Hi Marit, the rental firms that supply tomato and cucumber growers keep asking us for a pipe-rail lift trolley. It's a battery cart that runs on the heating pipes between the crop rows and takes one worker with his crates, 250 kg in all, up to the crop wire with the deck at 3 m. Rented machines get knocked about and change hands every season, so anything that wears or gets bent has to be quick to swap. Count on 300 a year.

The pipes are 51 mm at 550 mm centres, and their ends lie on the concrete path. The trolley drives off them and back on, and one person has to be able to move it sideways to the next row. I want at least 50 m/min in the row and a full lift within 20 s. A day is about 30 full lifts and three hours of driving on one charge, at 24 V so the depot chargers fit, or from a 230 V socket in the greenhouse. It should last 40,000 lifts at full load. Keep it within 2.2 m long, 850 mm wide and 2 m high when down, with the deck no more than 700 mm up to climb on, and under 500 kg for the van's tail lift. It's humid in there, with leaves and twine everywhere. Work to EN 280: a 200 N sideways pull at the top mustn't tip it. If the power dies, someone on the ground must get the worker down.

Aim for a build cost of about €6,000. We have our own machine shop, fabrication hall and paint line, and regular suppliers for castings, forgings, extrusions, mouldings, rubber, hydraulics and electronics. Tell me plainly where it falls short.

# The design

## One worker at 3 m on a 550 mm gauge

The narrow gauge sets the first limit. A 200 N pull at 1.1 m above a 3.04 m deck overturns with 200 × 4.14 = 830 Nm. I specify 360 kg empty. With an 80 kg worker standing 100 mm off centre, the trolley restores 360 × 9.81 × 0.275 + 80 × 9.81 × 0.175 = 1,110 Nm. Two workers pulling 400 N would tip it, so it is a one-person machine. Adding up the pieces points nearer to 415 kg, so I use 415 for wheel loads and 360 for stability.

## Folding 2.4 m of lift under a 700 mm step

A mast at one end would carry the load up to 1.8 m out: 2.45 kN × 1.8 m = 4.4 kNm in a slender column. On a scissor the raised deck reaches only 0.8 m past its sliding supports.

A single scissor that opens to 54° needs arms of 2,440 / (sin 54° − sin 4°) = 3.3 m, and the trolley may be 2.2 m long. Each stage of 70 mm deep arms stacks 113 mm high, so three stages would put the deck at 713 mm. Two stages with 1,650 mm between end pins fold to 600 mm and reach 3,040 mm.

The base and deck arms carry the cylinder, so they are 70 × 40 × 5 S355 tube. The four sliding arms have 2 mm walls, which saves about 28 kg. I estimate 206 and 177 MPa with the rated load at an end of the deck. Twelve hard-chromed 25 mm pins turn in PTFE-lined bushes. The sliding ends run in folded tracks on acetal blocks 100 mm long: with the whole load at the gate end of the raised deck a lower block takes about 2.8 kN, and over its 88 × 23 mm of contact that is 1.4 MPa.

## A cylinder that can start from flat

Payload, about 69 kg of platform and half of about 115 kg of arms and cylinder weigh 3.69 kN. A level cylinder pushing the sliders would start at a ratio of 29, or 107 kN. I put one cylinder between the base and deck arms, with its eyes 135 mm below and 100 mm above the arms' axes. It starts at 23° with a ratio of 8.2, so it needs 30.3 kN.

A 50 mm bore gives 31.4 kN at 160 bar and 35.3 kN at the 180 bar relief valve. At 24 mm/s its 400 mm stroke takes 17 s. That is 2.8 L/min, or 850 W of oil power at relief pressure, from a 1,200 W pack.

## Pipes, path and the step between them

Separate path wheels would need a changeover at every row. Instead each roller has a 120 mm tread for the pipe and a 220 mm flange outside it for the concrete. The flange carries the tread 50 mm up, so a 51 mm pipe end is a 1 mm step. The belly is at 57 mm, 6 mm over that pipe end.

The 370 W gearmotor turns at 200 rpm and drives one axle by a 15:19 chain: 158 rpm, or 60 m/min on the treads. Rated torque at the axle is 20 Nm, which is 330 N at the pipe. Rolling at an assumed 3 % takes 665 × 9.81 × 0.03 = 196 N. Climbing the step with the load at the foot switch takes 3.87 kN × 10.9 mm = 42 Nm, and the other axle's drag about 5 Nm more, against a 10 s peak of 50 Nm.

## Sideways without lifting

Castors fixed low enough to carry the trolley would keep its rollers off the path. Four 100 mm polyurethane wheels hang on two rockers instead. Drawn in, they pass about 10 mm over the pipes; pushed down, they raise the flanges 20 mm off the floor, and one person pushes the trolley across. A 40 mm cylinder moves the front rocker and a flat link pulls the rear one. The loaded trolley's 6.5 kN takes 6.5 × 150 / 119 = 8.2 kN at the rod, and the return springs about 1 kN more, of 20.1 kN available. Powered sideways travel would cost a second drive for a few metres a row.

## Rails that bend before the deck does

Hired trolleys come back with bent railings, so the side rails are screwed between posts. A 28 × 2.5 mm S355 rail takes 500 N at mid-span with 230 Nm / 1,174 mm³ = 196 MPa. The gate swings inward only and a spring closes it. Console and hoop lift off two spigots. The deck is bought five-bar aluminium plate, 5 mm thick. Toe boards of 2 mm aluminium, screwed on along all four sides, keep tools and crates from being kicked over the edge. They stand 150 mm above the deck, and 100 mm at the gate, which makes 700 mm to step over.

## Sheet, tube and bar at 300 a year

Pressed or cast chassis parts would need tooling that 300 a year hardly repays. The chassis is laser-cut, folded sheet, mostly 3 mm S235, welded and powder coated. This asks for plain bends at a radius equal to the thickness, and for pressed-in nuts where sheet is too thin to tap. Arms are sawn hollow section with turned bosses welded in; pin bores are reamed after welding, so that distortion doesn't reach the pins. The rollers are turned from cast nylon, because a moulding with a solid 66 mm hub would sink and void. Roller axles, rocker shafts and turned pins are 42CrMo4. The chassis covers and the electrical box are aluminium.

Motor, chain, bearing units, power pack, cylinders, batteries, charger and switches are bought.

## A day's charge and a cable that climbs

Thirty lifts use 30 × 17 s × 50 A = 7 Ah, and three hours at 19 A use 57 Ah. Two 12 V, 110 Ah batteries cover the 64 Ah. A 15 A charger is built in, and the rear recess has a 24 V socket.

One twelve-core cable climbs the arms on welded tie bridges and loops across the rear knee. It has a plug pair at each end of the flexing length, so that length can be replaced alone. The lift hose takes the other side. The electrical box and console are gasketed; the battery bay is vented and drained.

## Getting down, building up, taking apart

A red handle in the rear recess pulls a hand valve open and lowers the deck with no power. A prop bar through both tracks holds the deck at 3,010 mm for service.

The chassis is built first: running gear with the frame upside down, then drive, hydraulics and electrics. The pinned scissor stack slides into the base tracks, the platform slides onto the upper blocks, and rails, gate and console follow. Pivot pins have an M10 puller thread, and the slide blocks come off their axle ends once these are out of the tracks.

## Check against the brief

**Met by calculation:** 3,040 mm deck height for 3,000; 17 s lift for 20; 60 m/min for 50; 64 of 110 Ah; a deck 600 mm up when down, for 700, with 700 mm to step over at the gate. Over screw heads and hatch it is 1,943 × 744 × 1,800 mm, inside 2,200 × 850 × 2,000. Mass is 360 kg as specified and about 415 kg by adding up, both under 500; the first one must be weighed. On level ground the 200 N pull holds with 1,110 against 830 Nm. Pipe gauge, 24 V and 230 V charging, sideways transfer and unpowered lowering are provided. At 3 % drag the empty trolley takes a push of 415 × 9.81 × 0.03 = 122 N; whether one person can start it on a real path has to be tested. Two questions to the buyer are open: do the depot chargers suit the 20 A socket, and do the growers' pipes keep within the flanges' 5 mm of play?

**To be tested:** the 250 kg lift, because 35.3 kN over 30.3 kN leaves 17 % for friction. Driving onto the pipes console end first takes 47 of 50 Nm, which is too close to call. The 40,000 lifts also need testing: I estimate 45,000 at the welds of the cylinder's upper cross tube, which is thin for rental use. So does the 200 N pull at 1°, where the tilt switch stops the lift and a raised trolley's travel: the lean takes about 120 Nm and leaves 990 against 830, where 2° would leave only 870. The cross tube must get a wider section as well as a heavier wall: a quarter less stress gives 45,000 / 0.75³ = 107,000 lifts. It can't simply grow where it is: the raised cylinder's rod passes 8 mm in front of it, its lugs clear the knee tube by 8 mm, and a taller tube would bring its welds nearer the arms' highly stressed edges. Tube and cylinder eye have to be laid out anew together. Rails, gate and rear frame unscrew, but swap times and the effect of damp and twine are still to be tested; a bent skirt or scissor arm is welded in and won't be quick. I stock each welded pair of arms as a spare that changes on its pins; skirts must be screwed on.

**Missed:** EN 280 in full. The side rails' tops are 899 mm above the deck, not 1,100. That lets the worker reach over them to the crop, but they must be raised for conformity, and the posts, console, hoop and gate with them, inside the 2 m. At that height a 500 N push bends a free rear post with 545 Nm / 1,815 mm³ = 300 MPa, so its tube, and the gate's bush inside it, must be sized anew first. The knee rails and the gate's lower bar must go up too: the peg on that bar stops against a knee rail and keeps the gate from swinging outward. There are no scissor guards, load sensing or beacon. Nor are there steps, which EN 280 wants for a deck over 400 mm up: they must be added below the gate, clear of pipes and recess. The control software, once written, is to halt the sinking deck at 1,300 mm for 3 s and sound for 1.5 s before its arms close. A beacon must be added, and a pressure sensor at the lift cylinder must stop an overload: their places, leads and connections on the control board have yet to be worked out. Driving onto the pipes gate end first is missed too: the driven flanges then push from the path, and with the full load that takes 2.6 kN × 10.9 / 59 × 110 mm = 53 Nm, over the peak. The operating instructions must have the step taken rolling, not from a stop against the pipes: lifting 2.6 kN by 1 mm takes 2.6 J, and at 0.2 m/s the loaded trolley carries 665 × 0.2² / 2 = 13 J. The chain drive must still be geared lower: at 50 m/min its peak is 50 × 60 / 50 = 60 Nm.

**Not costed:** the €6,000. Suppliers' prices and our shop hours must be added up before release. One lift cylinder, hand-pushed transfer and untooled sheet parts serve it.

**Other weak spots:** The full load heaped at the console end needs about 55 Nm on the pipe step, also over the peak. Lower gearing barely covers that, so a stronger motor has to be worked out with it. A rocker bearing sees an estimated 9.8 kN of its 11.2 kN static rating; jolts on the path must be added to that sum, and a larger unit fitted if it then exceeds the rating. On the path the flanges would run at 109 m/min until the control software, still unwritten, limits them; it must also slow a raised trolley and stop it at the pipes' ends. The flanges' radius also cuts the rated pull on the path to 20 Nm / 0.11 m = 180 N, just under the 196 N of drag that I assume; geared for 50 m/min they would pull 216 N. The hand pump that raises a dead lift for repair stays in the workshop.

**Next:** the model that follows has none of these changes yet.

1. Draw, calculate and test the cross tube, motor and chain drive, rocker bearings, steps, rails, posts, guarding and cut-outs, and write the software. Release waits for all of this.
2. Drive the loaded trolley onto real pipe ends, either end first, and test the 250 kg lift and the 200 N pull, also before release.
3. Rework the skirts and check the shell's stiffness, before release too.

design.py (build123d, millimetres) builds the pieces and their assembly, and ends with product, the parts list, where each made piece names the folder of its shop programs. Its other words: bodies: what moves as one, the first standing still; joins: how the copies of a body hold; joints: a tree, each at 0 in the pose drawn; stops: copies that meet at the end of a range; loops: pins that close a linkage; couples: gears, screws, belts and cables; rolls: how it runs on the floor; springs: their two ends; cables: drawn only; order: each copy with the way it comes from, and how far; show: about six seconds of the product at work; along: threaded on before the wire is fixed; carries: the load of its use; yearly: how many are made in a year; spec: the ratings, loads, sizes and flows of such a product; drives: what moves each axis; tools: tool points with their payload; harnesses: wires and cables with their ends, holds and runs, cut to length. Part 1 of 5:

FILE: design.py
"""Greenhouse pipe-rail trolley with a double scissor lift: 3 m deck, 250 kg (one worker and his crates), 24 V.

x runs across the rails, y along them toward the console, z up from the rims of the roller flanges.
"""
from math import acos, asin, atan2, cos, degrees, hypot, pi, radians, sin, sqrt, tan

from build123d import *


# ---------------------------------------------------------------- chassis
SHEET, THIN = 3, 2                      # each is bent at a radius of its own thickness
HALF_W, HALF_L, CORNER = 370, 970, 45
TOP_Z, SKIRT_Z, SKIRT_Y = 280, 90, 895
UNDER_Z = TOP_Z - SHEET
SEAM_X, SEAM_Y = 235, 925
HATCH_Y = (-955, -510, 330, 760)        # where the three covers begin and end
BEAM_X, BEAM_IN, BEAM_Z = 233, 183, 57  # the belly passes over a 51 mm pipe end that lies on the path
BAY_X = BEAM_X - SHEET
TRAY_Y, TRAY_LIP = (-485, 305), 45
TRAY_Z = BEAM_Z + 5                     # the screws and nuts under the tray stay within the belly
FLOOR_Z = TRAY_Z + SHEET
SILL_X, SILL_Z = 126, 127               # a battery slides forward over this sill, and then lifts out ahead of the arms
RIB, RIB_Y, RIB_Z = 4, (-830, -300, 110, 590), 202
LEDGE, LEDGE_SCREW_Y = 8, (-937, HATCH_Y[3] - 15)
COVER_SCREWS = [(s * x, y + dy) for x, y in zip((60, 150), HATCH_Y[1:3]) for dy in (-10, 10) for s in (-1, 1)]
BAR, BAR_W = 6, 30
RECESS_X, RECESS_Z, RECESS_DEPTH = 104, (140, 250), 60
PANEL_Y = -HALF_L + RECESS_DEPTH
PANEL_SCREWS = [(x, z) for x in (-149, 149) for z in (126, 230)]
TILT_X, TILT_Z = 123, (134, 198)
ISOLATOR_X, GAUGE_X, SOCKET_X, SWITCH_Z = -62, 4, 74, 178
BREAKER_X, GROUND_SWITCH_X, RELEASE_X, GROUND_Z = -30, 20, 70, 233  # the ground controls, under the recess' roof
TRACK_X, TRACK_H, TRACK_W = 214, 88, 30
TRACK_IN = TRACK_X - TRACK_W
TRACK_RAKE = 28
CAP_X, CAP_SCREW_Y = 196, -875
PROP_D, PROP_AT = 20, (-195, 8)         # through both tracks, the prop stops the slide blocks with the deck at 3010
PROP_STOWED = (236, -420, 305)
REST_Y = (-830, -170, 470)
CLINCH_HOLE = {4: 5.4, 5: 6.4, 6: 8.7}  # for self-clinching nuts, by thread

# ---------------------------------------------------------------- running gear
GAUGE, PIPE_D = 550, 51                 # greenhouse heating rail, 51 mm pipes at 550 centres
TREAD_D, FLANGE_D, FLANGE_W, HUB_W = 120, 220, 10, 66  # on the path the flanges carry the treads level with the pipes' tops
AXLE_Y, AXLE_Z = 715, FLANGE_D / 2
SHAFT_D, JOURNAL_D, SHOULDER_X, SHAFT_SLOT = 30, 25, 237, 40
HUB_OUT = (GAUGE + PIPE_D) / 2 + 2.5 + FLANGE_W
HUB_IN = HUB_OUT - HUB_W
SHAFT_X, KEY_X = HUB_OUT - 0.5, HUB_IN + HUB_W / 2
KEY_W, KEY_H, KEY_L, KEY_DEPTH, KEY_ROOM = 8, 7, 56, 4, 3.3  # DIN 6885 A
SPROCKET_KEY_L = 32
HOUSING_T, BEARING_BOLTS, PAD = 14, 116.5, 10                # two-bolt flange unit of 30 mm bore
RING_D, RING_W, RING_X, GRUB_AT, GRUB_ANGLE = 40, 38, BAY_X - 42, 5, 60  # the inner ring slides on the plain shaft until it is locked
SPACER_D, SPACER_L = 34, HUB_IN - SHOULDER_X
END_WASHER = 4
CHAIN_PITCH, SMALL_TEETH, BIG_TEETH, CHAIN_LINKS, CHAIN_CENTRES = 12.7, 15, 19, 42, 158.5  # ISO 606 08B-1
SPROCKET_X, SPROCKET_W = -134, 34
MOTOR_Z, SHELF_Z, SHELF_HALF = 145, 80, 62
MOTOR_Y = AXLE_Y - sqrt(CHAIN_CENTRES ** 2 - (MOTOR_Z - AXLE_Z) ** 2)
MOTOR_FEET = [(x, y) for x in (-75, -5) for y in (-35, 35)]
CASE_X, CASE_Y, CASE_TOP = (-146, -97), (-50, 210), 192      # the chain case, with y from the motor's axis
CASE_SCREWS, PAN_SCREWS = [(-160, y) for y in (-30, 35)], [(y, 72) for y in (77, 195)]

# ---------------------------------------------------------------- transfer wheels
ROCKER_Y, ROCKER_Z, ROCKER_SWING, LEVER = (-560, 380), 110, 30, 120
ROCKER_HUB_D, PLATE = 50, 6
PLATE_X = (249, 301)
LINK_SPACER = 7
LINK_X = PLATE_X[1] + PLATE + LINK_SPACER + 0.3
WHEEL_D, WHEEL_X, WHEEL_AT, FORK_GAP, CHEEK_H = 100, 295, (140, -80), 46, 56
CLEVIS_D, CLEVIS_GRIP = 16, LINK_X + PLATE - PLATE_X[0] + 0.5
LEVER_DY, LEVER_DZ = LEVER * sin(radians(ROCKER_SWING / 2)), LEVER * cos(radians(ROCKER_SWING / 2))
LINK_Z, ANCHOR_REACH = ROCKER_Z + LEVER_DZ, 32
ANCHORS = [(side, y + RIB / 2 + ANCHOR_REACH) for side, y in ((1, RIB_Y[2]), (-1, RIB_Y[0]), (-1, RIB_Y[2]))]
JACK_X, JACK_LENGTH = (PLATE_X[0] + PLATE_X[1] + PLATE) / 2, ROCKER_Y[1] - LEVER_DY - ANCHORS[0][1]
SHAFTS = [(-AXLE_Y, AXLE_Z), (AXLE_Y, AXLE_Z), *[(y, ROCKER_Z) for y in ROCKER_Y]]

# ---------------------------------------------------------------- scissors
ARM_L, ARM_H, ARM_W, ARM_END, ARM_MITRE = 1650, 70, 40, 30, 15
HEAVY_WALL, LIGHT_WALL = 5, 2           # 206 and 177 MPa with the rated load at an end of the deck
OUTER_X, INNER_X = 154, 106
FIXED_Y, RISE = 860, 113
PIVOT_Z = TOP_Z + TRACK_H / 2
KNEE_Z, UPPER_Z = PIVOT_Z + RISE, PIVOT_Z + 2 * RISE
FOLDED = degrees(asin(RISE / ARM_L))
SLIDER_Y = FIXED_Y - ARM_L * cos(radians(FOLDED))
PIN_D, PIN_PLAY, PIN_HEAD_D, PIN_HEAD = 25, 0.08, 32, 3  # the chrome takes up half of the play
BOSS_HOLE, BOSS_D, BOSS_L = 40, 39.8, 46
BUSH_D, BUSH_L, BUSH_FLANGE = 28, 20, 1.5                # flanged bush to ISO 3547
INNER_BOSS = (63, OUTER_X - BOSS_L / 2 - BUSH_FLANGE - 0.5)
PIN_X, CROSS_PIN_X, CROSS_PIN_D = OUTER_X + BOSS_L / 2 + BUSH_FLANGE + 0.5, 73, 8
PIN_GRIP, PIN_TAIL = PIN_X - CROSS_PIN_X, 10
PULLER, PULLER_THREAD, PULLER_DRILL, PIN_SLOT = 10, 18, 24, (3, 2)
KNEE_END, KNEE_X, KNEE_RETURN = 105, 180, 40
FOOT_X, FOOT_Z = 179, (-26, 33)         # the foot plate's lower edge swings 4 over the cover screws
BLOCK_X, BLOCK_T, BLOCK_L, BLOCK_H, BLOCK_R, BLOCK_BEVEL = 182.5, 27.5, 100, TRACK_H - 2 * SHEET - 1, 6, 3
SLIDER_SHOULDER, SLIDER_END = BLOCK_X - 0.2, BLOCK_X + BLOCK_T - 2
SLIDER_BORE, BLOCK_BORE = 30, 36
BASE_EYE, ROD_EYE = (990, -135), (244, 100)  # along and across their arms from the rear knee
BORE, ROD_D, STROKE, EYE_W = 50, 30, 400, 32
LUG, LUG_X = 10, EYE_W / 2 + 1
COLLAR_L = 22
EYE_GRIP = 2 * (LUG_X + LUG) + COLLAR_L - PIN_TAIL
FLAT_TUBE, TORQUE_TUBE_AT = (100, 30, 3), 90
BEAM_TUBE, BEAM_PLATE, LUG_BAND = (100, 40, 5), 5, 12
# The cylinder beam hangs clear of the base arms' tension flanges, in plates that are welded to the webs only within BEAM_WELD
# of the neutral axis: 90 MPa at the toes, or 190,000 rated lifts in class 56 with a factor of 1.35
BEAM_GAP, BEAM_WELD, BEAM_REACH, BEAM_YOKE = 3, 10, 80, 4
BEAM_DROP = (ARM_H + BEAM_TUBE[1]) / 2 + BEAM_GAP
BUFFER_AT, BUFFER_H = 100, RISE * cos(radians(FOLDED)) - ARM_H
DECK_BUFFERS = (ARM_L - BUFFER_AT, 0)   # along the deck arms: the deck's front end and the rear knee rest on the lower arms
STUB_L = PIVOT_Z - TOP_Z

# ---------------------------------------------------------------- platform
DECK_Z, DECK_Y, DECK_R = 600, 932.5, 3
FRAME_Z = UPPER_Z + TRACK_H / 2
TREAD_X, TREAD_CELL = 187, 44
TREAD_T, TREAD_SEAT_X = 5, 205          # it lies on the tracks, under the edges: 90 MPa with the rated load on two feet
TREAD_TOP = FRAME_Z + TREAD_T
CROSS_TUBE, CROSS_TUBE_X, CROSS_TUBE_Y = (30, 30, 2), TRACK_X - SHEET, (-30, 230, 480)
TREAD_SCREW_X, TREAD_SCREW_Y, TREAD_PILOT = 148, 926, 3.3
TREAD_SCREWS, SILL_SCREWS = [[(x, y) for y in rows for x in (-TREAD_SCREW_X, TREAD_SCREW_X)] for rows in (CROSS_TUBE_Y, (-TREAD_SCREW_Y, TREAD_SCREW_Y))]
PEDAL_Y, PEDAL_SCREW_X = 372, 26
POST_D, POST_WALL, POST_X, POST_Y, POST_Z = 32, 2, 205, 935, 495
REAR_WALL = 3                           # the rear posts stand free, the front ones form a portal
POST_IN = POST_Y - POST_D / 2
EDGE_Y = POST_IN - 0.5
LEFT_POST_TOP, GATE_POST_TOP, CONSOLE_Z = 1499, 1555, 1600
END_TUBE, END_TUBE_Y, END_VENT = (30, 90, 3), POST_Y - 3, 6
HANGER_L = END_TUBE_Y - END_TUBE[0] / 2 - FIXED_Y
TONGUE, TONGUE_Y, TONGUE_BOLTS = 8, 900, (-22, 22)
TONGUE_PLAY = 0.5                                         # a side; the screws draw the tracks' free ends in
END_TUBE_X = TRACK_X - SHEET - TONGUE_PLAY - TONGUE
TOE_H, GATE_TOE_H, TOE_LIP, TOE_FOOT = 150, 100, 10, 60   # toe boards: heights above the deck, turned top edge, and the end boards' reach below the deck
TOE_X, TOE_Y = TRACK_X - DECK_R, END_TUBE_Y + END_TUBE[0] / 2 + SHEET
TOE_SCREW_X, TOE_SCREW_Y, TOE_END_SCREWS = 193, (-750, -250, 250, 750), [(x, -25) for x in (-120, 120)]
RAIL_SCREW_WAY = 14
RAIL_D, RAIL_WALL, RAIL_Z, CROSS_RAIL_Z = 28, 2.5, (990, 1485), 1037
SADDLE, PLUG_RIM, PLUG_L = 3, 3, 20
RAIL_Y, CROSS_RAIL_X = POST_IN - SADDLE - PLUG_RIM, POST_X - 11
GATE_D, GATE_WALL, GATE_W, GATE_R, GATE_LOW = 25, 2, 370, 70, 1035
GATE_TOP = 1787                                           # level with the hoop
GATE_BUSH_RIM, GATE_BUSH_L, GATE_COLLAR, GATE_LOCK_Z = 3, 82, 2, 1501
GATE_JOURNAL, GATE_JOURNAL_L = 22, 62                     # 500 N on the top bar: 135 MPa in the journal, 13 MPa in the bush
GATE_SPRING_BORE, GATE_SPRING_L = 13, 80
GATE_SEAT = GATE_POST_TOP + GATE_BUSH_RIM
GATE_START, GATE_GAP = GATE_SEAT + GATE_COLLAR, 19
GATE_SWING = 90 - degrees(asin((GATE_D + RAIL_D) / 2 / GATE_W))
PEG_D, PEG_L, BRACKET, STOP_ARM = 20, 68, 6, 15
PEG_AT, PEG_EDGE = ((RAIL_D + PEG_D) / 2, 100), 24
CONSOLE_X, CONSOLE_H, FACET_X, FACET_DEPTH = 217, 102, 183, 24
CONSOLE_Y = (880, 962)
CONSOLE_TOP = CONSOLE_Z + CONSOLE_H
HOOP_X, HOOP_R, HOOP_FOOT = 202, 75, CONSOLE_TOP - 32
SPIGOT_D, SPIGOT_BORE, SPIGOT_L, SPIGOT_SCREW = 27.6, 22, 60, 35  # the cable's housing passes the bore
CONSOLE_SCREWS = [(x, z) for x in (-201, -67, 67, 201) for z in (9, CONSOLE_H - 9)]
GASKET_W, GASKET_T, GASKET_GAP = 12, 3, 2                 # foam tape, free and as it is squeezed
CONSOLE_RIM = CONSOLE_Y[1] - THIN - GASKET_GAP
BUTTON_Z, BUTTON_HOLE = 1658, 22.3                        # IEC 60947-5-1
KNOB_X, CONTROL_Y = 113, 925
DIRECTION_X, WHEELS_X = 66, -98
STOP_X, STOP_Z = -40, CONSOLE_TOP - 26                    # it faces the worker, clear of the hoop

# ---------------------------------------------------------------- electrics and hydraulics
BATTERY, BATTERY_X = (175, 394, 190), 142.5
FOAM, FOAM_GAP = (150, 30, 6), 4        # pads that take up the 2 mm by which battery cases differ
BATTERY_Y = TRAY_Y[1] - SHEET - FOAM_GAP - BATTERY[1] / 2
STRAP_Y, STRAP_SCREW_X, STRAP_H = 15, 30, BATTERY[2] + FOAM_GAP
PACK_Y, PACK_FEET = -370, [(0, -41), (0, 41)]
CHARGER_AT, CHARGER_FEET = (-20, -225), [(x, y) for x in (-92, 92) for y in (-32, 32)]
FUSE_X, FUSE_Y, FUSE_Z, FUSE_FEET = 183, -210, (172, 118), [(0, -34), (0, 34)]  # main and charge fuse face a hatch in the right skirt
FUSE_WINDOW, WINDOW_Z = (104, 88), sum(FUSE_Z) / 2
OIL_PORT_Y, SERVICE_PORT = -285, (15, 58, 78)  # a coupling behind the same hatch, and the port on the pack's lift line that it feeds
SKIRT_WINDOW, SKIRT_WINDOW_Y = (154, FUSE_WINDOW[1]), FUSE_Y - 25
HATCH_SCREW_Y = [SKIRT_WINDOW_Y + s * (SKIRT_WINDOW[0] / 2 + 10) for s in (-1, 1)]
EARTH_AT = (-150, -292)
MAINS_AT = (-252, -246)
HEIGHT_SENSOR_AT, SENSOR_FEET = (1250, -5), [(0, -32), (0, 32)]  # along and across the right base arm
PIPE_SENSOR, PIPE_SENSOR_Y, PIPE_SENSOR_Z = (80, 80, 40), 880, 65  # one at each end looks down on the right pipe, from 15 above it
PIPE_SHELF_Z, PIPE_SENSOR_FOOT, PIPE_SENSOR_NECK = PIPE_SENSOR_Z + PIPE_SENSOR[2], 10, 14
PIPE_LEAD_Z = PIPE_SHELF_Z + 85
SWITCH_D, SWITCH_L, SWITCH_GAP, DECK_SWITCH_GAP = 18, 50, 4, 5   # the two position switches
DECK_SWITCH_Y, ROCKER_SWITCH_AT = 425, (-604, 190)               # under the right base arm, and beside the rear rocker's lever
VALVE_AT, RELEASE_PULL, RELEASE_WAY = (44, -44, 153), 6, (172, 211)  # the hand lowering valve, and where its cable leaves the tray
BOX_X, BOX_Y, BOX_Z, BOX_LIP = 160, (-790, -560), (170, 268), 18
BOX_FLOOR = BOX_Z[0] + THIN
BOX_BAR_Y = (-772, -645)
BOX_SCREWS = [(x, y) for x in (-72, 72) for y in BOX_BAR_Y]
LID_SCREWS = [(x, y) for x in (-171, 171) for y in (-760, -590)]
CONTACTOR_AT, CONTACTOR_FEET = (-122, -672), [(0, -50), (0, 50)]
DRIVE_FUSE_AT = (-74, -705)
CONTROLLER_AT, CONTROLLER_FEET = (-15, -675), [(0, -62), (0, 62)]
BOARD_AT, BOARD, BOARD_HOLES = (92, -675), (112, 140), [(x, y) for x in (-51, 51) for y in (-65, 65)]
JUNCTION_AT, JUNCTION, JUNCTION_HOLES = (20, 1635), (200, 40), [(x, y) for x in (-95, 0, 95) for y in (-15, 15)]
BOARD_T, BOARD_STUD = 1.6, 10
GLAND_Z, GLAND_ROW, SOUNDER_X = 235, 29, 125
# The box's glands by thread: x, 0 in the rear wall or 1 in the front wall, and the row from the top.
BOX_GLANDS = {12: [(-80, 1, 0), (100, 1, 0), (48, 0, 0), (76, 0, 0), (48, 1, 0), (74, 1, 0), (-20, 0, 0), (20, 0, 0), (100, 0, 1), (87, 1, 1), (122, 1, 1)],
              16: [(-122, 0, 0), (-122, 1, 0), (-34, 1, 0)], 20: [(130, 1, 0)], 25: [(10, 1, 0)]}
WINDOW = (290, 36)                      # cable way in the tray's rear wall
BEAM_GROMMETS, HOSE_WAY = [(1, PIPE_SENSOR_Y, PIPE_LEAD_Z), (-1, MAINS_AT[1], 160), (1, -PIPE_SENSOR_Y, PIPE_LEAD_Z)], (-125, 130)
NOSE_CABLE, NOSE_SENSOR, NOSE_HOSE = [(x, 945) for x in (OUTER_X, 25, -25)]
GROMMET_HOLE, HOSE_HOLE = 20, 28        # a G1/4 hose end is 22 across its corners, an M17 plug 21
BRIDGE_H = 10

X, Y, Z = Vector(1, 0, 0), Vector(0, 1, 0), Vector(0, 0, 1)
CUT = Mode.SUBTRACT
ON_BASE = (Align.CENTER, Align.CENTER, Align.MIN)


# ================================================================ features

def at(point, way=Z, x_dir=None):
    """The place at point whose z runs along way."""
    way = Vector(way)
    return Plane(point, x_dir=x_dir or (Y if abs(way.X) > 0.5 else X), z_dir=way).location


def block(xs, ys, zs, radius=0, mode=Mode.ADD):
    """A box between two values on each axis; radius rounds its upright edges."""
    with BuildSketch(Plane((sum(xs) / 2, sum(ys) / 2, min(zs)))) as base:
        size = abs(xs[1] - xs[0]), abs(ys[1] - ys[0])
        RectangleRounded(*size, radius) if radius else Rectangle(*size)
    extrude(base.sketch, abs(zs[1] - zs[0]), mode=mode)


def both(size):
    return -size, size


def spots(centre, pattern, z):
    return [(centre[0] + x, centre[1] + y, z) for x, y in pattern]


def boss(d, length, *starts, way=Z, mode=Mode.ADD):
    with Locations(*[at(start, way) for start in starts or [(0, 0, 0)]]):
        Cylinder(d / 2, length, align=ON_BASE, mode=mode)


def holes(d, depth, *starts, way=Z):
    boss(d, depth, *starts, way=way, mode=CUT)


def hexagon(across_flats, z0, z1, mode=Mode.ADD):
    with BuildSketch(Plane.XY.offset(z0)) as flats:
        RegularPolygon(across_flats / 2, 6, major_radius=False)
    extrude(flats.sketch, z1 - z0, mode=mode)


def outline(*corners):
    """A sketch through corners (u, v) or (u, v, radius)."""
    if sum(a[0] * b[1] - b[0] * a[1] for a, b in zip(corners, corners[1:] + corners[:1])) < 0:
        corners = corners[::-1]
    with BuildSketch() as shape:
        Polygon(*[c[:2] for c in corners], align=None)
        for u, v, radius in (c for c in corners if len(c) == 3):
            fillet(shape.vertices().sort_by_distance((u, v, 0))[0], radius)
    return shape.sketch


def oblong(centre, length, width, radius=None):
    """A sketch of a rectangle with rounded corners, or of a slot if no radius is given."""
    with BuildSketch() as shape:
        with Locations(centre):
            if radius:
                RectangleRounded(length, width, radius)
            else:
                SlotOverall(max(length, width), min(length, width), rotation=90 * (width > length))
    return shape.sketch


def folded(path, thickness, radius=None):
    """The section of a bent sheet: one face runs through path, and the metal lies to the left of it."""
    radius = radius or thickness
    ways = [(Vector(b) - Vector(a)).normalized() for a, b in zip(path, path[1:])]
    face, back = [], []
    for corner, before, after in zip(path, ways[:1] + ways, ways + ways[-1:]):
        behind = Vector(corner) + Z.cross(before + after) * (thickness / (1 + before.dot(after)))
        turn = before.cross(after).Z
        radii = [[], []] if abs(turn) < 1e-9 else [[radius + thickness], [radius]][::1 if turn > 0 else -1]
        face.append((*corner, *radii[0]))
        back.append((behind.X, behind.Y, *radii[1]))
    return outline(*face, *back[::-1])


def prism(sketch, axis, span, mode=Mode.ADD):
    """Extrudes a sketch between two values on an axis. Its (u, v) are (y, z) along x, (x, z) along y, (x, y) along z."""
    plane = {"x": Plane.YZ.offset(min(span)), "y": Plane.XZ.offset(-max(span)), "z": Plane.XY.offset(min(span))}[axis]
    extrude(plane * sketch, abs(span[1] - span[0]), dir=plane.z_dir, mode=mode)


def turned(*profile, place=Location(), mode=Mode.ADD):
    """Revolves a closed profile of (diameter, z) or (diameter, z, radius) about the z of place."""
    half = outline(*[(p[0] / 2, *p[1:]) for p in profile])
    revolve(place * (Plane.XZ * half), Axis.Z.located(place), mode=mode)


def sleeve(outside, bore, length, edge=0.5):
    """A turned ring from z = 0 up, with all four edges chamfered."""
    turned((bore + 2 * edge, 0), (outside - 2 * edge, 0), (outside, edge), (outside, length - edge),
           (outside - 2 * edge, length), (bore + 2 * edge, length), (bore, length - edge), (bore, edge))


def box_section(width, height, wall):
    """Cold-formed hollow section to EN 10219."""
    with BuildSketch() as section:
        RectangleRounded(width, height, 2 * wall)
        RectangleRounded(width - 2 * wall, height - 2 * wall, wall, mode=CUT)
    return section.sketch


def hub_keyway(bore, length):
    block((0, bore / 2 + KEY_ROOM), both(KEY_W / 2), (0, length), mode=CUT)


def bent_tube(corners, radius):
    """The gate's and the hoop's tube, bent in the x-z plane."""
    with BuildPart() as p:
        with BuildLine(Plane.XZ) as centre:
            FilletPolyline(*corners, radius=radius)
        with BuildSketch(Plane((corners[0][0], 0, corners[0][1]))):
            Circle(GATE_D / 2)
            Circle(GATE_D / 2 - GATE_WALL, mode=CUT)
        sweep(path=centre.line)
    return p.part


# ================================================================ chassis

def make_shell():
    """The top with its two skirts; origin in the middle of the top face."""
    drop, flat = SKIRT_Z - TOP_Z, HALF_W - 2 * SHEET - 2
    with BuildPart() as p:
        prism(folded([(HALF_W, drop), (HALF_W, 0), (-HALF_W, 0), (-HALF_W, drop)], SHEET), "y", both(SKIRT_Y))
        nose = [(flat, SKIRT_Y), (flat, SKIRT_Y + SHEET), (HALF_W, SKIRT_Y + SHEET),
                (HALF_W, HALF_L - CORNER, 2 * SHEET), (HALF_W - CORNER, HALF_L, 2 * SHEET)]
        nose += [(-x, *rest) for x, *rest in nose[::-1]]
        for end in (-1, 1):
            prism(outline(*[(x, end * y, *r) for x, y, *r in nose]), "z", (-SHEET, 0))
        hatch = [(BEAM_IN, HATCH_Y[0]), (BEAM_IN, -SEAM_Y), (SEAM_X, -SEAM_Y), (SEAM_X, SEAM_Y), (BEAM_IN, SEAM_Y), (BEAM_IN, HATCH_Y[3])]
        prism(outline(*hatch, *[(-x, y) for x, y in hatch[::-1]]), "z", (-SHEET, 0), CUT)
        for d, spot in ((HOSE_HOLE, NOSE_CABLE), (HOSE_HOLE, NOSE_HOSE), (16.5, MAINS_AT), (12.5, NOSE_SENSOR)):
            holes(d, SHEET, (*spot, -SHEET))
        prism(oblong((SKIRT_WINDOW_Y, WINDOW_Z - TOP_Z), *SKIRT_WINDOW, 8), "x", (HALF_W - SHEET, HALF_W), CUT)
        holes(CLINCH_HOLE[4], SHEET, *[(HALF_W, y, WINDOW_Z - TOP_Z) for y in HATCH_SCREW_Y], way=-X)
    return p.part


def end_wall():
    """An end of the chassis with its cut corners; its outer face lies at y = 0 and looks toward -y."""
    back = HALF_L - SKIRT_Y
    right = [(HALF_W - CORNER, 0), (HALF_W, CORNER), (HALF_W, back)]
    prism(folded([(-x, y) for x, y in right[::-1]] + right, SHEET), "z", (SKIRT_Z, UNDER_Z))


def make_front_plate():
    with BuildPart() as p:
        end_wall()
    return p.part


def make_rear_plate():
    with BuildPart() as p:
        end_wall()
        prism(oblong((0, sum(RECESS_Z) / 2), 2 * RECESS_X, RECESS_Z[1] - RECESS_Z[0], 4), "y", (0, SHEET), CUT)
        prism(oblong((28, 110), 48, 11), "y", (0, SHEET), CUT)  # slot for a towing hook
        holes(6.6, SHEET, *[(x, 0, z) for x, z in PANEL_SCREWS], way=Y)
        holes(4.5, SHEET, *[(TILT_X, 0, z) for z in TILT_Z], way=Y)
    return p.part


def make_switch_panel():
    """Back and cheeks of the rear recess; its flanges lie at y = 0."""
    depth = RECESS_DEPTH - SHEET
    right = [(RECESS_X, depth), (RECESS_X, 0), (162, 0)]
    with BuildPart() as p:
        prism(folded([(-x, y) for x, y in right[::-1]] + right, THIN), "z", (117, 256))
        holes(6.6, THIN, *[(x, 0, z) for x, z in PANEL_SCREWS], way=Y)
        holes(4.5, THIN, *[(TILT_X, 0, z) for z in TILT_Z], way=Y)
        holes(45, THIN, (ISOLATOR_X, depth, SWITCH_Z), way=Y)
        holes(31, THIN, (SOCKET_X, depth, SWITCH_Z), way=Y)
        holes(12.5, THIN, *[(x, depth, GROUND_Z) for x in (BREAKER_X, GROUND_SWITCH_X, RELEASE_X)], way=Y)
        prism(oblong((GAUGE_X, SWITCH_Z), 37, 25, 1), "y", (depth, depth + THIN), CUT)
        holes(CLINCH_HOLE[4], THIN, *[(x, depth, z) for x, z in SWITCH_SCREWS], way=Y)
    return p.part


def make_recess_shelf():
    with BuildPart() as p:
        depth = RECESS_DEPTH - SHEET
        prism(outline((-RECESS_X, 0), (RECESS_X, 0), (RECESS_X, depth, 3), (-RECESS_X, depth, 3)), "z", (0, THIN))
    return p.part


def side_beam(side):
    """A beam of the inner frame, its web's outer face at x = 0. The shafts come up into its slots"""
    reach, web = HALF_L - SHEET, (0, -side * SHEET)
    with BuildPart() as p:
        prism(folded([(0, BEAM_Z), (0, TOP_Z), (side * (BEAM_IN - BEAM_X), TOP_Z)][::side], SHEET), "y", both(reach))
        for end in (-1, 1):
            block(both(60), (end * SEAM_Y, end * reach), (TOP_Z - 2 * SHEET - 2, TOP_Z), mode=CUT)
            prism(outline((end * 800, BEAM_Z), (end * reach, BEAM_Z), (end * reach, SKIRT_Z + 5)), "x", web, CUT)
        for y, z in SHAFTS:
            prism(oblong((y, z - 50), SHAFT_SLOT, SHAFT_SLOT + 100), "x", web, CUT)
            holes(11, SHEET, *[(0, y + dy, z) for dy in both(BEARING_BOLTS / 2)], way=-side * X)
        holes(26, SHEET, *[(0, y, LINK_Z) for s, y in ANCHORS if s == side], way=-side * X)
        holes(GROMMET_HOLE, SHEET, *[(0, y, z) for s, y, z in BEAM_GROMMETS if s == side], way=-side * X)
        for y in (-385, 15, 195, 555, *[-150] * (side < 0)):  # air for power pack, batteries and motor
            prism(oblong((y, 145), 140, 120, 30), "x", web, CUT)
        block(web, (STRAP_Y - 16, STRAP_Y + 16), (FLOOR_Z + STRAP_H - 3, FLOOR_Z + STRAP_H + THIN + 0.1), mode=CUT)
        holes(CLINCH_HOLE[6], SHEET, (side * (CAP_X - BEAM_X), CAP_SCREW_Y, UNDER_Z))
        if side > 0:
            prism(oblong((FUSE_Y, WINDOW_Z), *FUSE_WINDOW, 8), "x", web, CUT)
            for d, spot in ((HOSE_HOLE, HOSE_WAY), (16.5, (OIL_PORT_Y, WINDOW_Z)), (SWITCH_D + 0.5, ROCKER_SWITCH_AT)):
                holes(d, SHEET, (0, *spot), way=-X)
    return p.part


def make_right_beam():
    return side_beam(1)


def make_left_beam():
    return side_beam(-1)


def make_tray():
    """Floor and bulkheads of the vented, drained bay for batteries and power pack"""
    y0, y1 = TRAY_Y
    lip = UNDER_Z - SHEET
    with BuildPart() as p:
        prism(folded([(y0 - TRAY_LIP, lip), (y0, lip), (y0, TRAY_Z), (y1, TRAY_Z), (y1, lip), (y1 + TRAY_LIP, lip)], SHEET), "x", both(BAY_X))
        for side in (-1, 1):  # cable ways under the beams' flanges
            prism(oblong((side * BAY_X, TOP_Z), 100, 84, 8), "y", (y0 - TRAY_LIP, y1 + TRAY_LIP), CUT)
        prism(oblong((0, GLAND_Z), *WINDOW), "y", (y0, y0 + SHEET), CUT)
        holes(CLINCH_HOLE[5], SHEET, *[(x, y, lip) for x, y in COVER_SCREWS], *spots(CHARGER_AT, CHARGER_FEET, TRAY_Z))
        holes(GROMMET_HOLE, SHEET, (RELEASE_WAY[0], y0, RELEASE_WAY[1]), way=Y)
        holes(6, SHEET, (*EARTH_AT, TRAY_Z))  # masked when the chassis is coated
        holes(CLINCH_HOLE[6], SHEET, *[(x, STRAP_Y, TRAY_Z) for x in both(STRAP_SCREW_X)])
        holes(9, SHEET, *spots((0, PACK_Y), PACK_FEET, TRAY_Z))
        holes(40, SHEET, *[(0, y, TRAY_Z) for y in (60, 140, 220)])  # drains
        for x in both(BATTERY_X):
            for y, length in ((BATTERY_Y, 300), (PACK_Y - 20, 120)):
                prism(oblong((x, y), 110, length, 30), "z", (TRAY_Z, FLOOR_Z), CUT)
        for x in (-BATTERY_X, 0, BATTERY_X):  # air through the bulkheads
            prism(oblong((x, 137), 110, 95, 30), "y", (y0, y0 + SHEET), CUT)
        for x in both((SILL_X + BAY_X) / 2):
            prism(oblong((x, 160), 56, 100), "y", (y1 - SHEET, y1), CUT)
        prism(oblong((0, TOP_Z), 2 * SILL_X, 2 * (TOP_Z - SILL_Z), 8), "y", (y1 - SHEET, y1 + TRAY_LIP), CUT)
    return p.part


def make_fuse_bracket():
    """Stands on the tray's floor and turns the fuses toward their hatch"""
    with BuildPart() as p:
        prism(folded([(-24, FLOOR_Z), (0, FLOOR_Z), (0, FUSE_Z[0] + 15)], SHEET), "y", both(45))
        holes(CLINCH_HOLE[4], SHEET, *[(0, y, z) for z in FUSE_Z for _, y in FUSE_FEET], way=-X)
    return p.part


def make_fuse_hatch():
    """Comes off with the lift down, for the fuses and the oil port"""
    with BuildPart() as p:
        prism(oblong((0, 0), SKIRT_WINDOW[0] + 40, SKIRT_WINDOW[1] + 16, 8), "x", (0, THIN))
        holes(4.5, THIN, *[(0, y - SKIRT_WINDOW_Y, 0) for y in HATCH_SCREW_Y], way=X)
    return p.part


def make_sensor_bracket():
    """A pipe sensor hangs under it, beside the right beam"""
    reach, half = GAUGE / 2 - BEAM_X, PIPE_SENSOR[1] / 2 + 2
    with BuildPart() as p:
        prism(folded([(0, 30), (0, 0), (reach + 24, 0)], SHEET), "y", both(half))
        holes(20, SHEET, (reach, 0, 0))
        holes(CLINCH_HOLE[5], SHEET, *spots((reach, 0), SENSOR_FEET, 0))
    return p.part


def make_switch_tab():
    """Reaches from under the right beam's flange to hold the deck switch; origin on the switch's axis"""
    with BuildPart() as p:
        block((-20, BEAM_IN + 18 - OUTER_X), both(20), (-SHEET, 0), radius=4)
        holes(SWITCH_D + 0.5, SHEET, way=-Z)
    return p.part


def make_motor_shelf():
    """The gearmotor shifts in its slots to tension the chain"""
    with BuildPart() as p:
        prism(folded([(SHELF_HALF, BEAM_Z - SHELF_Z), (SHELF_HALF, 0), (-SHELF_HALF, 0), (-SHELF_HALF, BEAM_Z - SHELF_Z)], SHEET), "x", both(BAY_X))
        holes(CLINCH_HOLE[4], SHEET, *spots((0, 0), CASE_SCREWS, -SHEET))
        for foot in MOTOR_FEET:
            prism(oblong(foot, 9, 21), "z", (-SHEET, 0), CUT)
        prism(oblong((120, 0), 160, 70, 30), "z", (-SHEET, 0), CUT)  # air for the motor
    return p.part


CASE_LOW, CASE_STEP = BEAM_Z + 2 * THIN, SHELF_HALF + 2


def axle_slot(x):
    prism(oblong((AXLE_Y - MOTOR_Y, AXLE_Z - 40), 36, 116), "x", (x, x + THIN), CUT)


def make_chain_case():
    """Stands on the motor shelf and lifts off upward"""
    (x0, x1), (y0, y1), relief, knee = CASE_X, CASE_Y, 5, SHELF_Z + 7
    with BuildPart() as p:
        prism(folded([(x1, CASE_TOP), (x0, CASE_TOP), (x0, knee)], THIN), "y", (y0 + relief, y1 - relief))
        prism(folded([(x0 - 24, SHELF_Z), (x0 + THIN, SHELF_Z), (x0 + THIN, knee)], THIN), "y", (y0 + relief, SHELF_HALF - 10))
        block((x0, x0 + THIN), (CASE_STEP, y1 - relief), (CASE_LOW, knee))
        prism(folded([(x0, y0 + relief), (x0, y0), (x1, y0)], THIN), "z", (knee, CASE_TOP - relief))
        prism(folded([(x1, y1), (x0, y1), (x0, y1 - relief)], THIN), "z", (CASE_LOW, CASE_TOP - relief))
        axle_slot(x0)
        holes(4.5, THIN, *spots((0, 0), CASE_SCREWS, SHELF_Z))
        holes(CLINCH_HOLE[4], THIN, *[(x0, y, z) for y, z in PAN_SCREWS], way=X)
    return p.part


def make_case_back():
    """Its slots go down over the motor's shaft and the axle"""
    (y0, y1), foot = CASE_Y, SHELF_Z + 2
    with BuildPart() as p:
        prism(outline((y0, foot), (CASE_STEP, foot), (CASE_STEP, CASE_LOW), (y1, CASE_LOW), (y1, CASE_TOP, 4), (y0, CASE_TOP, 4)), "x", (0, THIN))
        prism(oblong((0, MOTOR_Z - 40), 42, 112, 12), "x", (0, THIN), CUT)
        axle_slot(0)
    return p.part


def make_chain_pan():
    """Closes the chain case from below against fingers, leaves and twine"""
    x0, x1, top = CASE_X[0] - THIN, CASE_X[1] + 2 * THIN + 1, AXLE_Z - SHAFT_D / 2 - 3
    with BuildPart() as p:
        prism(folded([(x0, top), (x0, BEAM_Z), (x1, BEAM_Z), (x1, top)], THIN), "y", (CASE_STEP, CASE_Y[1]))
        holes(4.5, THIN, *[(x0, y, z) for y, z in PAN_SCREWS], way=X)
    return p.part


def make_thrust_gusset():
    """Leads the transfer cylinder's push from its rib into the shell"""
    length = RIB_Y[2] - RIB_Y[1] - RIB
    with BuildPart() as p:
        prism(outline((0, 0), (-length, 0), (-length, -15), (0, RIB_Z + 4 - UNDER_Z)), "x", both(RIB / 2))
    return p.part


def make_cover_rest():
    """Reaches from under a beam's flange to carry a cover's edge"""
    with BuildPart() as p:
        block(both(15), both(20), (-SHEET, 0), radius=4)
    return p.part


def make_wing_rib():
    """Ties the shell to a beam; the rockers' link passes its notch"""
    width, height, link = HALF_W - SHEET - BEAM_X, UNDER_Z - RIB_Z, LINK_X - BEAM_X
    with BuildPart() as p:
        prism(outline((0, 0), (link - 4, 0), (link - 4, 47, 3), (link + 10, 47, 3), (link + 10, 0),
                      (width, 0), (width, height - 5), (width - 5, height), (0, height)), "y", both(RIB / 2))
    return p.part


def make_anchor_lug():
    """Holds the transfer cylinder or a return spring to a rib"""
    with BuildPart() as p:
        prism(outline((-ANCHOR_REACH, -19), (19, -19, 15), (19, 19, 15), (-ANCHOR_REACH, 19)), "x", both(PLATE / 2))
        holes(CLEVIS_D, PLATE, (-PLATE / 2, 0, 0), way=X)
    return p.part


def make_bearing_pad():
    """Tapped doubler behind each flange bearing"""
    with BuildPart() as p:
        prism(outline((-73, -15, 6), (73, -15, 6), (73, 15, 6), (25, 38, 10), (-25, 38, 10), (-73, 15, 6)), "x", both(PAD / 2))
        prism(oblong((0, -50), SHAFT_SLOT, SHAFT_SLOT + 100), "x", both(PAD / 2), CUT)
        holes(10, PAD, *[(-PAD / 2, y, 0) for y in both(BEARING_BOLTS / 2)], way=X)
    return p.part


def make_cross_bar():
    """Carries the electrical box, or stops the batteries"""
    with BuildPart() as p:
        block(both(BAY_X), both(BAR_W / 2), (0, BAR))
        holes(6, BAR, *[(x, 0, 0) for x, _ in BOX_SCREWS[::2]])
    return p.part


def make_cover_ledge():
    """Tapped seat under each end of the hatch"""
    with BuildPart() as p:
        block(both(80), (-30, 14), (-LEDGE, 0), radius=4)
        holes(8, LEDGE, (0, 0, -LEDGE))
    return p.part


def cross_member(section, half_length):
    with BuildPart() as p:
        prism(box_section(*section), "x", both(half_length))
    return p.part


def make_pivot_beam():
    return cross_member(FLAT_TUBE, BAY_X - SHEET)


def pivot_bracket(length):
    """An offcut of arm tube that holds a boss at the origin; its foot lies at y = length."""
    with BuildPart() as p:
        prism(box_section(ARM_W, ARM_H, HEAVY_WALL), "y", (-ARM_END, length))
        holes(BOSS_HOLE, ARM_W, (-ARM_W / 2, 0, 0), way=X)
    return p.part


def make_pivot_stub():
    return pivot_bracket(STUB_L)


def make_pivot_hanger():
    return pivot_bracket(HANGER_L)


def track(side, half_length):
    """The channel that the slide blocks run in: its back at x = 0, open toward the middle of the trolley."""
    lip, half = -side * TRACK_W, TRACK_H / 2
    prism(folded([(lip, -half), (0, -half), (0, half), (lip, half)][::side], SHEET), "y", both(half_length))
    holes(PIN_HEAD_D + 4, SHEET, (0, FIXED_Y, 0), way=-side * X)  # way in for the pivot pin


def base_track(side):
    low, high, rake = -TRACK_H / 2 + 2 * SHEET + 2, TRACK_H / 2 - 2 * SHEET - 2, SEAM_Y - TRACK_RAKE
    with BuildPart() as p:
        track(side, SEAM_Y)
        holes(PROP_D + 1, SHEET, (0, *PROP_AT), way=-side * X)
        holes(7, SHEET, (side * (CAP_X - TRACK_X), CAP_SCREW_Y, -TRACK_H / 2))
        for end in (-1, 1):
            prism(outline((end * SEAM_Y, low), (end * SEAM_Y, TRACK_H), (end * rake, TRACK_H), (end * rake, high)), "x", both(TRACK_W), CUT)
            prism(outline((-side * 8, end * rake), (-side * TRACK_W, end * rake), (-side * TRACK_W, end * (rake - 16))), "z", (high, TRACK_H), CUT)
    return p.part


def make_right_track():
    return base_track(1)


def make_left_track():
    return base_track(-1)


def make_track_cap():
    """Closes a track's raked rear end once the slide blocks are in; origin under its screw."""
    toe, height = -SEAM_Y - CAP_SCREW_Y, TRACK_H - 2 * SHEET - 3
    with BuildPart() as p:
        prism(folded([(toe + TRACK_RAKE, height), (toe, 0), (12, 0)], THIN), "x", both(TRACK_X - 2 * SHEET - CAP_X))
        holes(6.6, THIN)
    return p.part


PROP_ENDS, PROP_CLIP_AT, CLIP_WIRE = (-16, 2 * TRACK_X + 14), 2 * TRACK_X + 3, 2.5


def make_prop_bar():
    """Chocks the raised scissors for service: a spring pin is its head, and a clip keeps it in"""
    with BuildPart() as p:
        boss(PROP_D, PROP_ENDS[1] - PROP_ENDS[0], (0, 0, PROP_ENDS[0]))
        holes(CROSS_PIN_D, PROP_D, (-PROP_D / 2, 0, -CROSS_PIN_D / 2), way=X)
        holes(CLIP_WIRE + 0.5, PROP_D, (-PROP_D / 2, 0, PROP_CLIP_AT), way=X)
    return p.part


def make_prop_eye():
    """Stows the prop on the back of the right track; its small hole takes the lanyard"""
    back = TRACK_X - PROP_STOWED[0]
    with BuildPart() as p:
        prism(outline((back, -17), (27, -17, 15), (27, 17, 15), (back, 17)), "y", (0, SHEET))
        holes(PROP_D + 1, SHEET, (0, 0, 0.5), way=Y)
        holes(5, SHEET, (PROP_D, 0, 0), way=Y)
    return p.part


def hatch_cover(k):
    """One of the three flush covers between the tracks, its underside at z = 0."""
    y0, y1 = HATCH_Y[k] + 1, HATCH_Y[k + 1] - 1
    block(both(BEAM_IN - 1), (y0, y1), (0, SHEET), radius=3)
    holes(5.5, SHEET, *[(x, y, 0) for x, y in COVER_SCREWS if y0 < y < y1])


def make_rear_cover():
    with BuildPart() as p:
        hatch_cover(0)
        holes(9, SHEET, (0, LEDGE_SCREW_Y[0], 0))
    return p.part


def make_battery_cover():
    """The foot of the lift cylinder dips through its slot"""
    with BuildPart() as p:
        hatch_cover(1)
        block(both(56), (-175, 275), (0, SHEET), radius=15, mode=CUT)
    return p.part


def make_drive_cover():
    with BuildPart() as p:
        hatch_cover(2)
        holes(9, SHEET, (0, LEDGE_SCREW_Y[1], 0))
        holes(32, SHEET, (OUTER_X, DECK_SWITCH_Y, 0))
    return p.part


def make_battery_strap():
    """Hooks into a beam, presses a pad on a battery and is screwed to the floor through a slot"""
    wall = BATTERY_X - BATTERY[0] / 2
    with BuildPart() as p:
        prism(folded([(18, 0), (wall, 0), (wall, STRAP_H), (BEAM_X + 7, STRAP_H)], THIN), "y", both(FOAM[1] / 2))
        prism(oblong((STRAP_SCREW_X, 0), 12, 6.6), "z", (0, THIN), CUT)
    return p.part


def make_tie_bridge():
    """Weld-on bridge for a cable tie"""
    with BuildPart() as p:
        prism(outline((-15, 0), (-5, 0), (-5, 5, 2), (5, 5, 2), (5, 0), (15, 0), (15, BRIDGE_H, 4), (-15, BRIDGE_H, 4)), "y", both(2))
    return p.part


BOX_HALF, BOX_H, BOX_MIDDLE = (BOX_Y[1] - BOX_Y[0]) / 2, BOX_Z[1] - BOX_Z[0], sum(BOX_Y) / 2

def make_electrical_box():
    """Floor, sides and lips of the sealed box, its floor's underside at z = 0"""
    right = [(BOX_X, 0), (BOX_X, BOX_H - THIN), (BOX_X + BOX_LIP, BOX_H - THIN)]

    def on_floor(points):
        return [(x, y - BOX_MIDDLE, 0) for x, y, *_ in points]

    with BuildPart() as p:
        prism(folded([(-x, z) for x, z in right[::-1]] + right, THIN), "y", both(BOX_HALF - THIN))
        holes(6.6, THIN, *on_floor(BOX_SCREWS))
        holes(4.2, THIN, *on_floor(spots(BOARD_AT, BOARD_HOLES, 0)))
        holes(CLINCH_HOLE[4], THIN, *on_floor(BOX_UNIT_SCREWS), *[(x, y - BOX_MIDDLE, BOX_H - THIN) for x, y in LID_SCREWS])
    return p.part


def gland_wall(number):
    """Welded all round to an end of the box"""
    right = [(BOX_X, 0, 2 * THIN), (BOX_X, BOX_H - 6), (BOX_X + BOX_LIP, BOX_H - 6), (BOX_X + BOX_LIP, BOX_H)]
    prism(outline(*right, *[(-x, *rest) for x, *rest in right[::-1]]), "y", (0, THIN))
    for d, places in BOX_GLANDS.items():
        for x, row in ((x, row) for x, wall, row in places if wall == number):
            holes(d + 0.5, THIN, (x, 0, GLAND_Z - row * GLAND_ROW - BOX_Z[0]), way=Y)


def make_box_rear_wall():
    with BuildPart() as p:
        gland_wall(0)
        holes(BUTTON_HOLE, THIN, (SOUNDER_X, 0, GLAND_Z - BOX_Z[0]), way=Y)
    return p.part


def make_box_front_wall():
    with BuildPart() as p:
        gland_wall(1)
    return p.part


def make_box_lid():
    """Presses its gasket on the lips and the gland walls, which its drip edges overhang"""
    half = BOX_HALF + GASKET_W / 2 + 2 * THIN
    with BuildPart() as p:
        prism(folded([(half, -12), (half, THIN), (-half, THIN), (-half, -12)], THIN), "x", both(BOX_X + BOX_LIP))
        holes(4.5, THIN, *[(x, y - BOX_MIDDLE, 0) for x, y in LID_SCREWS])
    return p.part


def circuit_board(size, pattern):
    with BuildPart() as p:
        block(both(size[0] / 2), both(size[1] / 2), (0, BOARD_T))
        holes(3.2, BOARD_T, *spots((0, 0), pattern, 0))
    return p.part


def make_control_board():
    return circuit_board(BOARD, BOARD_HOLES)


def make_console_board():
    return circuit_board(JUNCTION, JUNCTION_HOLES)


SWITCH_SCREWS = [(x + dx, SWITCH_Z + dz) for x, dx, dz in (
    (ISOLATOR_X, -29, 0), (ISOLATOR_X, 29, 0), (GAUGE_X, -25, 0), (GAUGE_X, 25, 0), (SOCKET_X, -22, 22), (SOCKET_X, 22, -22))]
FUSE_SCREWS = [(FUSE_Y + y, z) for z in FUSE_Z for _, y in FUSE_FEET]
BOX_UNIT_SCREWS = (spots(CONTACTOR_AT, CONTACTOR_FEET, BOX_FLOOR + 4) + spots(DRIVE_FUSE_AT, FUSE_FEET, BOX_FLOOR + 4)
                   + spots(CONTROLLER_AT, CONTROLLER_FEET, BOX_FLOOR + 4))


# ================================================================ running gear and transfer wheels

END_THREAD, END_DRILL = 18, 23          # M8 in the shafts' ends
AXLE_END = [(JOURNAL_D - 2, SHAFT_X), (JOURNAL_D, SHAFT_X - 1), (JOURNAL_D, SHOULDER_X), (SHAFT_D, SHOULDER_X)]
SHAFT_END = [(SHAFT_D - 2, HUB_OUT), (SHAFT_D, HUB_OUT - 1)]
ROLLER_PROFILE = [(TREAD_D - 4, 0), (TREAD_D, 2), (TREAD_D, HUB_W - FLANGE_W), (FLANGE_D - 2, HUB_W - FLANGE_W + 1),
                  (FLANGE_D, HUB_W - FLANGE_W + 2), (FLANGE_D, HUB_W - 1), (FLANGE_D - 2, HUB_W)]
SPROCKET_KEY_X = SPROCKET_X + SPROCKET_W / 2


def key_seat(z, shaft_d, length):
    prism(oblong((0, z), KEY_W, length), "x", (shaft_d / 2 - KEY_DEPTH, shaft_d), CUT)


def cross_shaft(end_profile):
    """Bright bar, bought quenched and tempered, with a key seat and a thread at each end."""
    (_, half), (seat_d, _) = end_profile[:2]
    turned((0, half), *end_profile, *[(d, -z) for d, z in end_profile[::-1]], (0, -half))
    for end in (-1, 1):
        holes(8, END_THREAD, (0, 0, end * half), way=-end * Z)
        holes(6.8, END_DRILL, (0, 0, end * half), way=-end * Z)
        key_seat(end * KEY_X, seat_d, KEY_L)


def make_shaft():
    """A rocker's shaft, which keeps its full diameter out to the link's overhung pull."""
    with BuildPart() as p:
        cross_shaft(SHAFT_END)
    return p.part


def make_idle_axle():
    with BuildPart() as p:
        cross_shaft(AXLE_END)
    return p.part


def make_drive_axle():
    with BuildPart() as p:
        cross_shaft(AXLE_END)
        key_seat(SPROCKET_KEY_X, SHAFT_D, SPROCKET_KEY_L)
    return p.part


def make_roller():
    """The tread runs on the pipe, and the flange outside it; on concrete the flange runs."""
    with BuildPart() as p:
        turned((JOURNAL_D + 1, 0), *ROLLER_PROFILE, (JOURNAL_D + 1, HUB_W), (JOURNAL_D, HUB_W - 0.5), (JOURNAL_D, 0.5))
        hub_keyway(JOURNAL_D, HUB_W)
    return p.part


def make_spacer():
    with BuildPart() as p:
        sleeve(SPACER_D, JOURNAL_D + 0.2, SPACER_L)
    return p.part


def make_end_washer():
    with BuildPart() as p:
        boss(40, END_WASHER)
        holes(9, END_WASHER)
    return p.part


def make_rocker_hub():
    with BuildPart() as p:
        sleeve(ROCKER_HUB_D - 0.2, SHAFT_D, HUB_W)
        hub_keyway(SHAFT_D, HUB_W)
        holes(6, ROCKER_HUB_D / 2, (0, 0, HUB_W / 2), way=X)
    return p.part


def make_rocker_plate():
    """Bell crank between hub, lever pin and wheel fork, drawn with the wheel down."""
    sole, tip = WHEEL_AT[1] + CHEEK_H, WHEEL_AT[0] + FORK_GAP / 2 + PLATE + 6
    with BuildPart() as p:
        prism(outline((-35, -35, 30), (15, -35, 30), (100, sole, 20), (tip, sole, 3), (tip, sole + 16, 8), (42, 36, 20),
                      (LEVER_DY + 19, LEVER_DZ + 19, 16), (LEVER_DY - 13, LEVER_DZ + 19, 17), (-35, 10, 30)), "x", both(PLATE / 2))
        holes(ROCKER_HUB_D, PLATE, (-PLATE / 2, 0, 0), way=X)
        holes(CLEVIS_D, PLATE, (-PLATE / 2, LEVER_DY, LEVER_DZ), way=X)
    return p.part


def make_fork_cheek():
    inner, outer = PLATE_X[0] - 4 - WHEEL_X, 18
    with BuildPart() as p:
        prism(outline((-14, -18, 16), (outer, -18, 16), (outer, CHEEK_H), (inner, CHEEK_H), (inner, CHEEK_H - 12, 5)), "y", both(PLATE / 2))
        holes(12.5, PLATE, (0, -PLATE / 2, 0), way=Y)
    return p.part


def make_rocker_link():
    half = (ROCKER_Y[1] - ROCKER_Y[0]) / 2
    with BuildPart() as p:
        prism(oblong((0, 0), 2 * half + 40, 30), "x", (0, PLATE))
        holes(CLEVIS_D, PLATE, *[(0, y, 0) for y in both(half)], way=X)
    return p.part


def clevis_profile(grip):
    """A headed pin with the groove of a DIN 6799 clip of size 12; z = 0 lies under the head."""
    d = CLEVIS_D - 0.3
    return [(21, -3), (22, -2.5), (22, 0), (d, 0), (d, grip), (12, grip), (12, grip + 1.35), (d, grip + 1.35), (d, grip + 4), (d - 2, grip + 5)]


def solid_of(profile):
    turned((0, profile[0][1]), *profile, (0, profile[-1][1]))


ANCHOR_GRIP = PLATE_X[1] + PLATE - PLATE_X[0] + 0.5


def make_link_pin():
    with BuildPart() as p:
        solid_of(clevis_profile(CLEVIS_GRIP))
    return p.part


def make_anchor_pin():
    with BuildPart() as p:
        solid_of(clevis_profile(ANCHOR_GRIP))
    return p.part


# ================================================================ scissors

def arm(wall, square_start=False):
    """Hollow section along y, bored at 0, half its length and ARM_L. Its mitres clear floor and deck as it swings."""
    lean, half = ARM_H / 2 * tan(radians(ARM_MITRE)), ARM_H / 2
    if square_start:
        ends = [(-KNEE_END, half), (-KNEE_END, -half), (ARM_L + ARM_END - lean, -half), (ARM_L + ARM_END + lean, half)]
    else:
        ends = [(-ARM_END - lean, half), (-ARM_END + lean, -half), (ARM_L + ARM_END + lean, -half), (ARM_L + ARM_END - lean, half)]
    prism(box_section(ARM_W, ARM_H, wall), "y", (-KNEE_END - 10, ARM_L + 60))
    prism(outline((-KNEE_END - 20, half), (-KNEE_END - 20, -half), ends[1], ends[0]), "x", both(ARM_W), CUT)
    prism(outline((ARM_L + 70, -half), (ARM_L + 70, half), ends[3], ends[2]), "x", both(ARM_W), CUT)
    holes(BOSS_HOLE, ARM_W, *[(-ARM_W / 2, y, 0) for y in (0, ARM_L / 2, ARM_L)], way=X)


def make_base_arm():
    """From the chassis pivot to the rear knee."""
    with BuildPart() as p:
        arm(HEAVY_WALL, square_start=True)
        holes(8, HEAVY_WALL, (0, BUFFER_AT, ARM_H / 2), way=-Z)
    return p.part
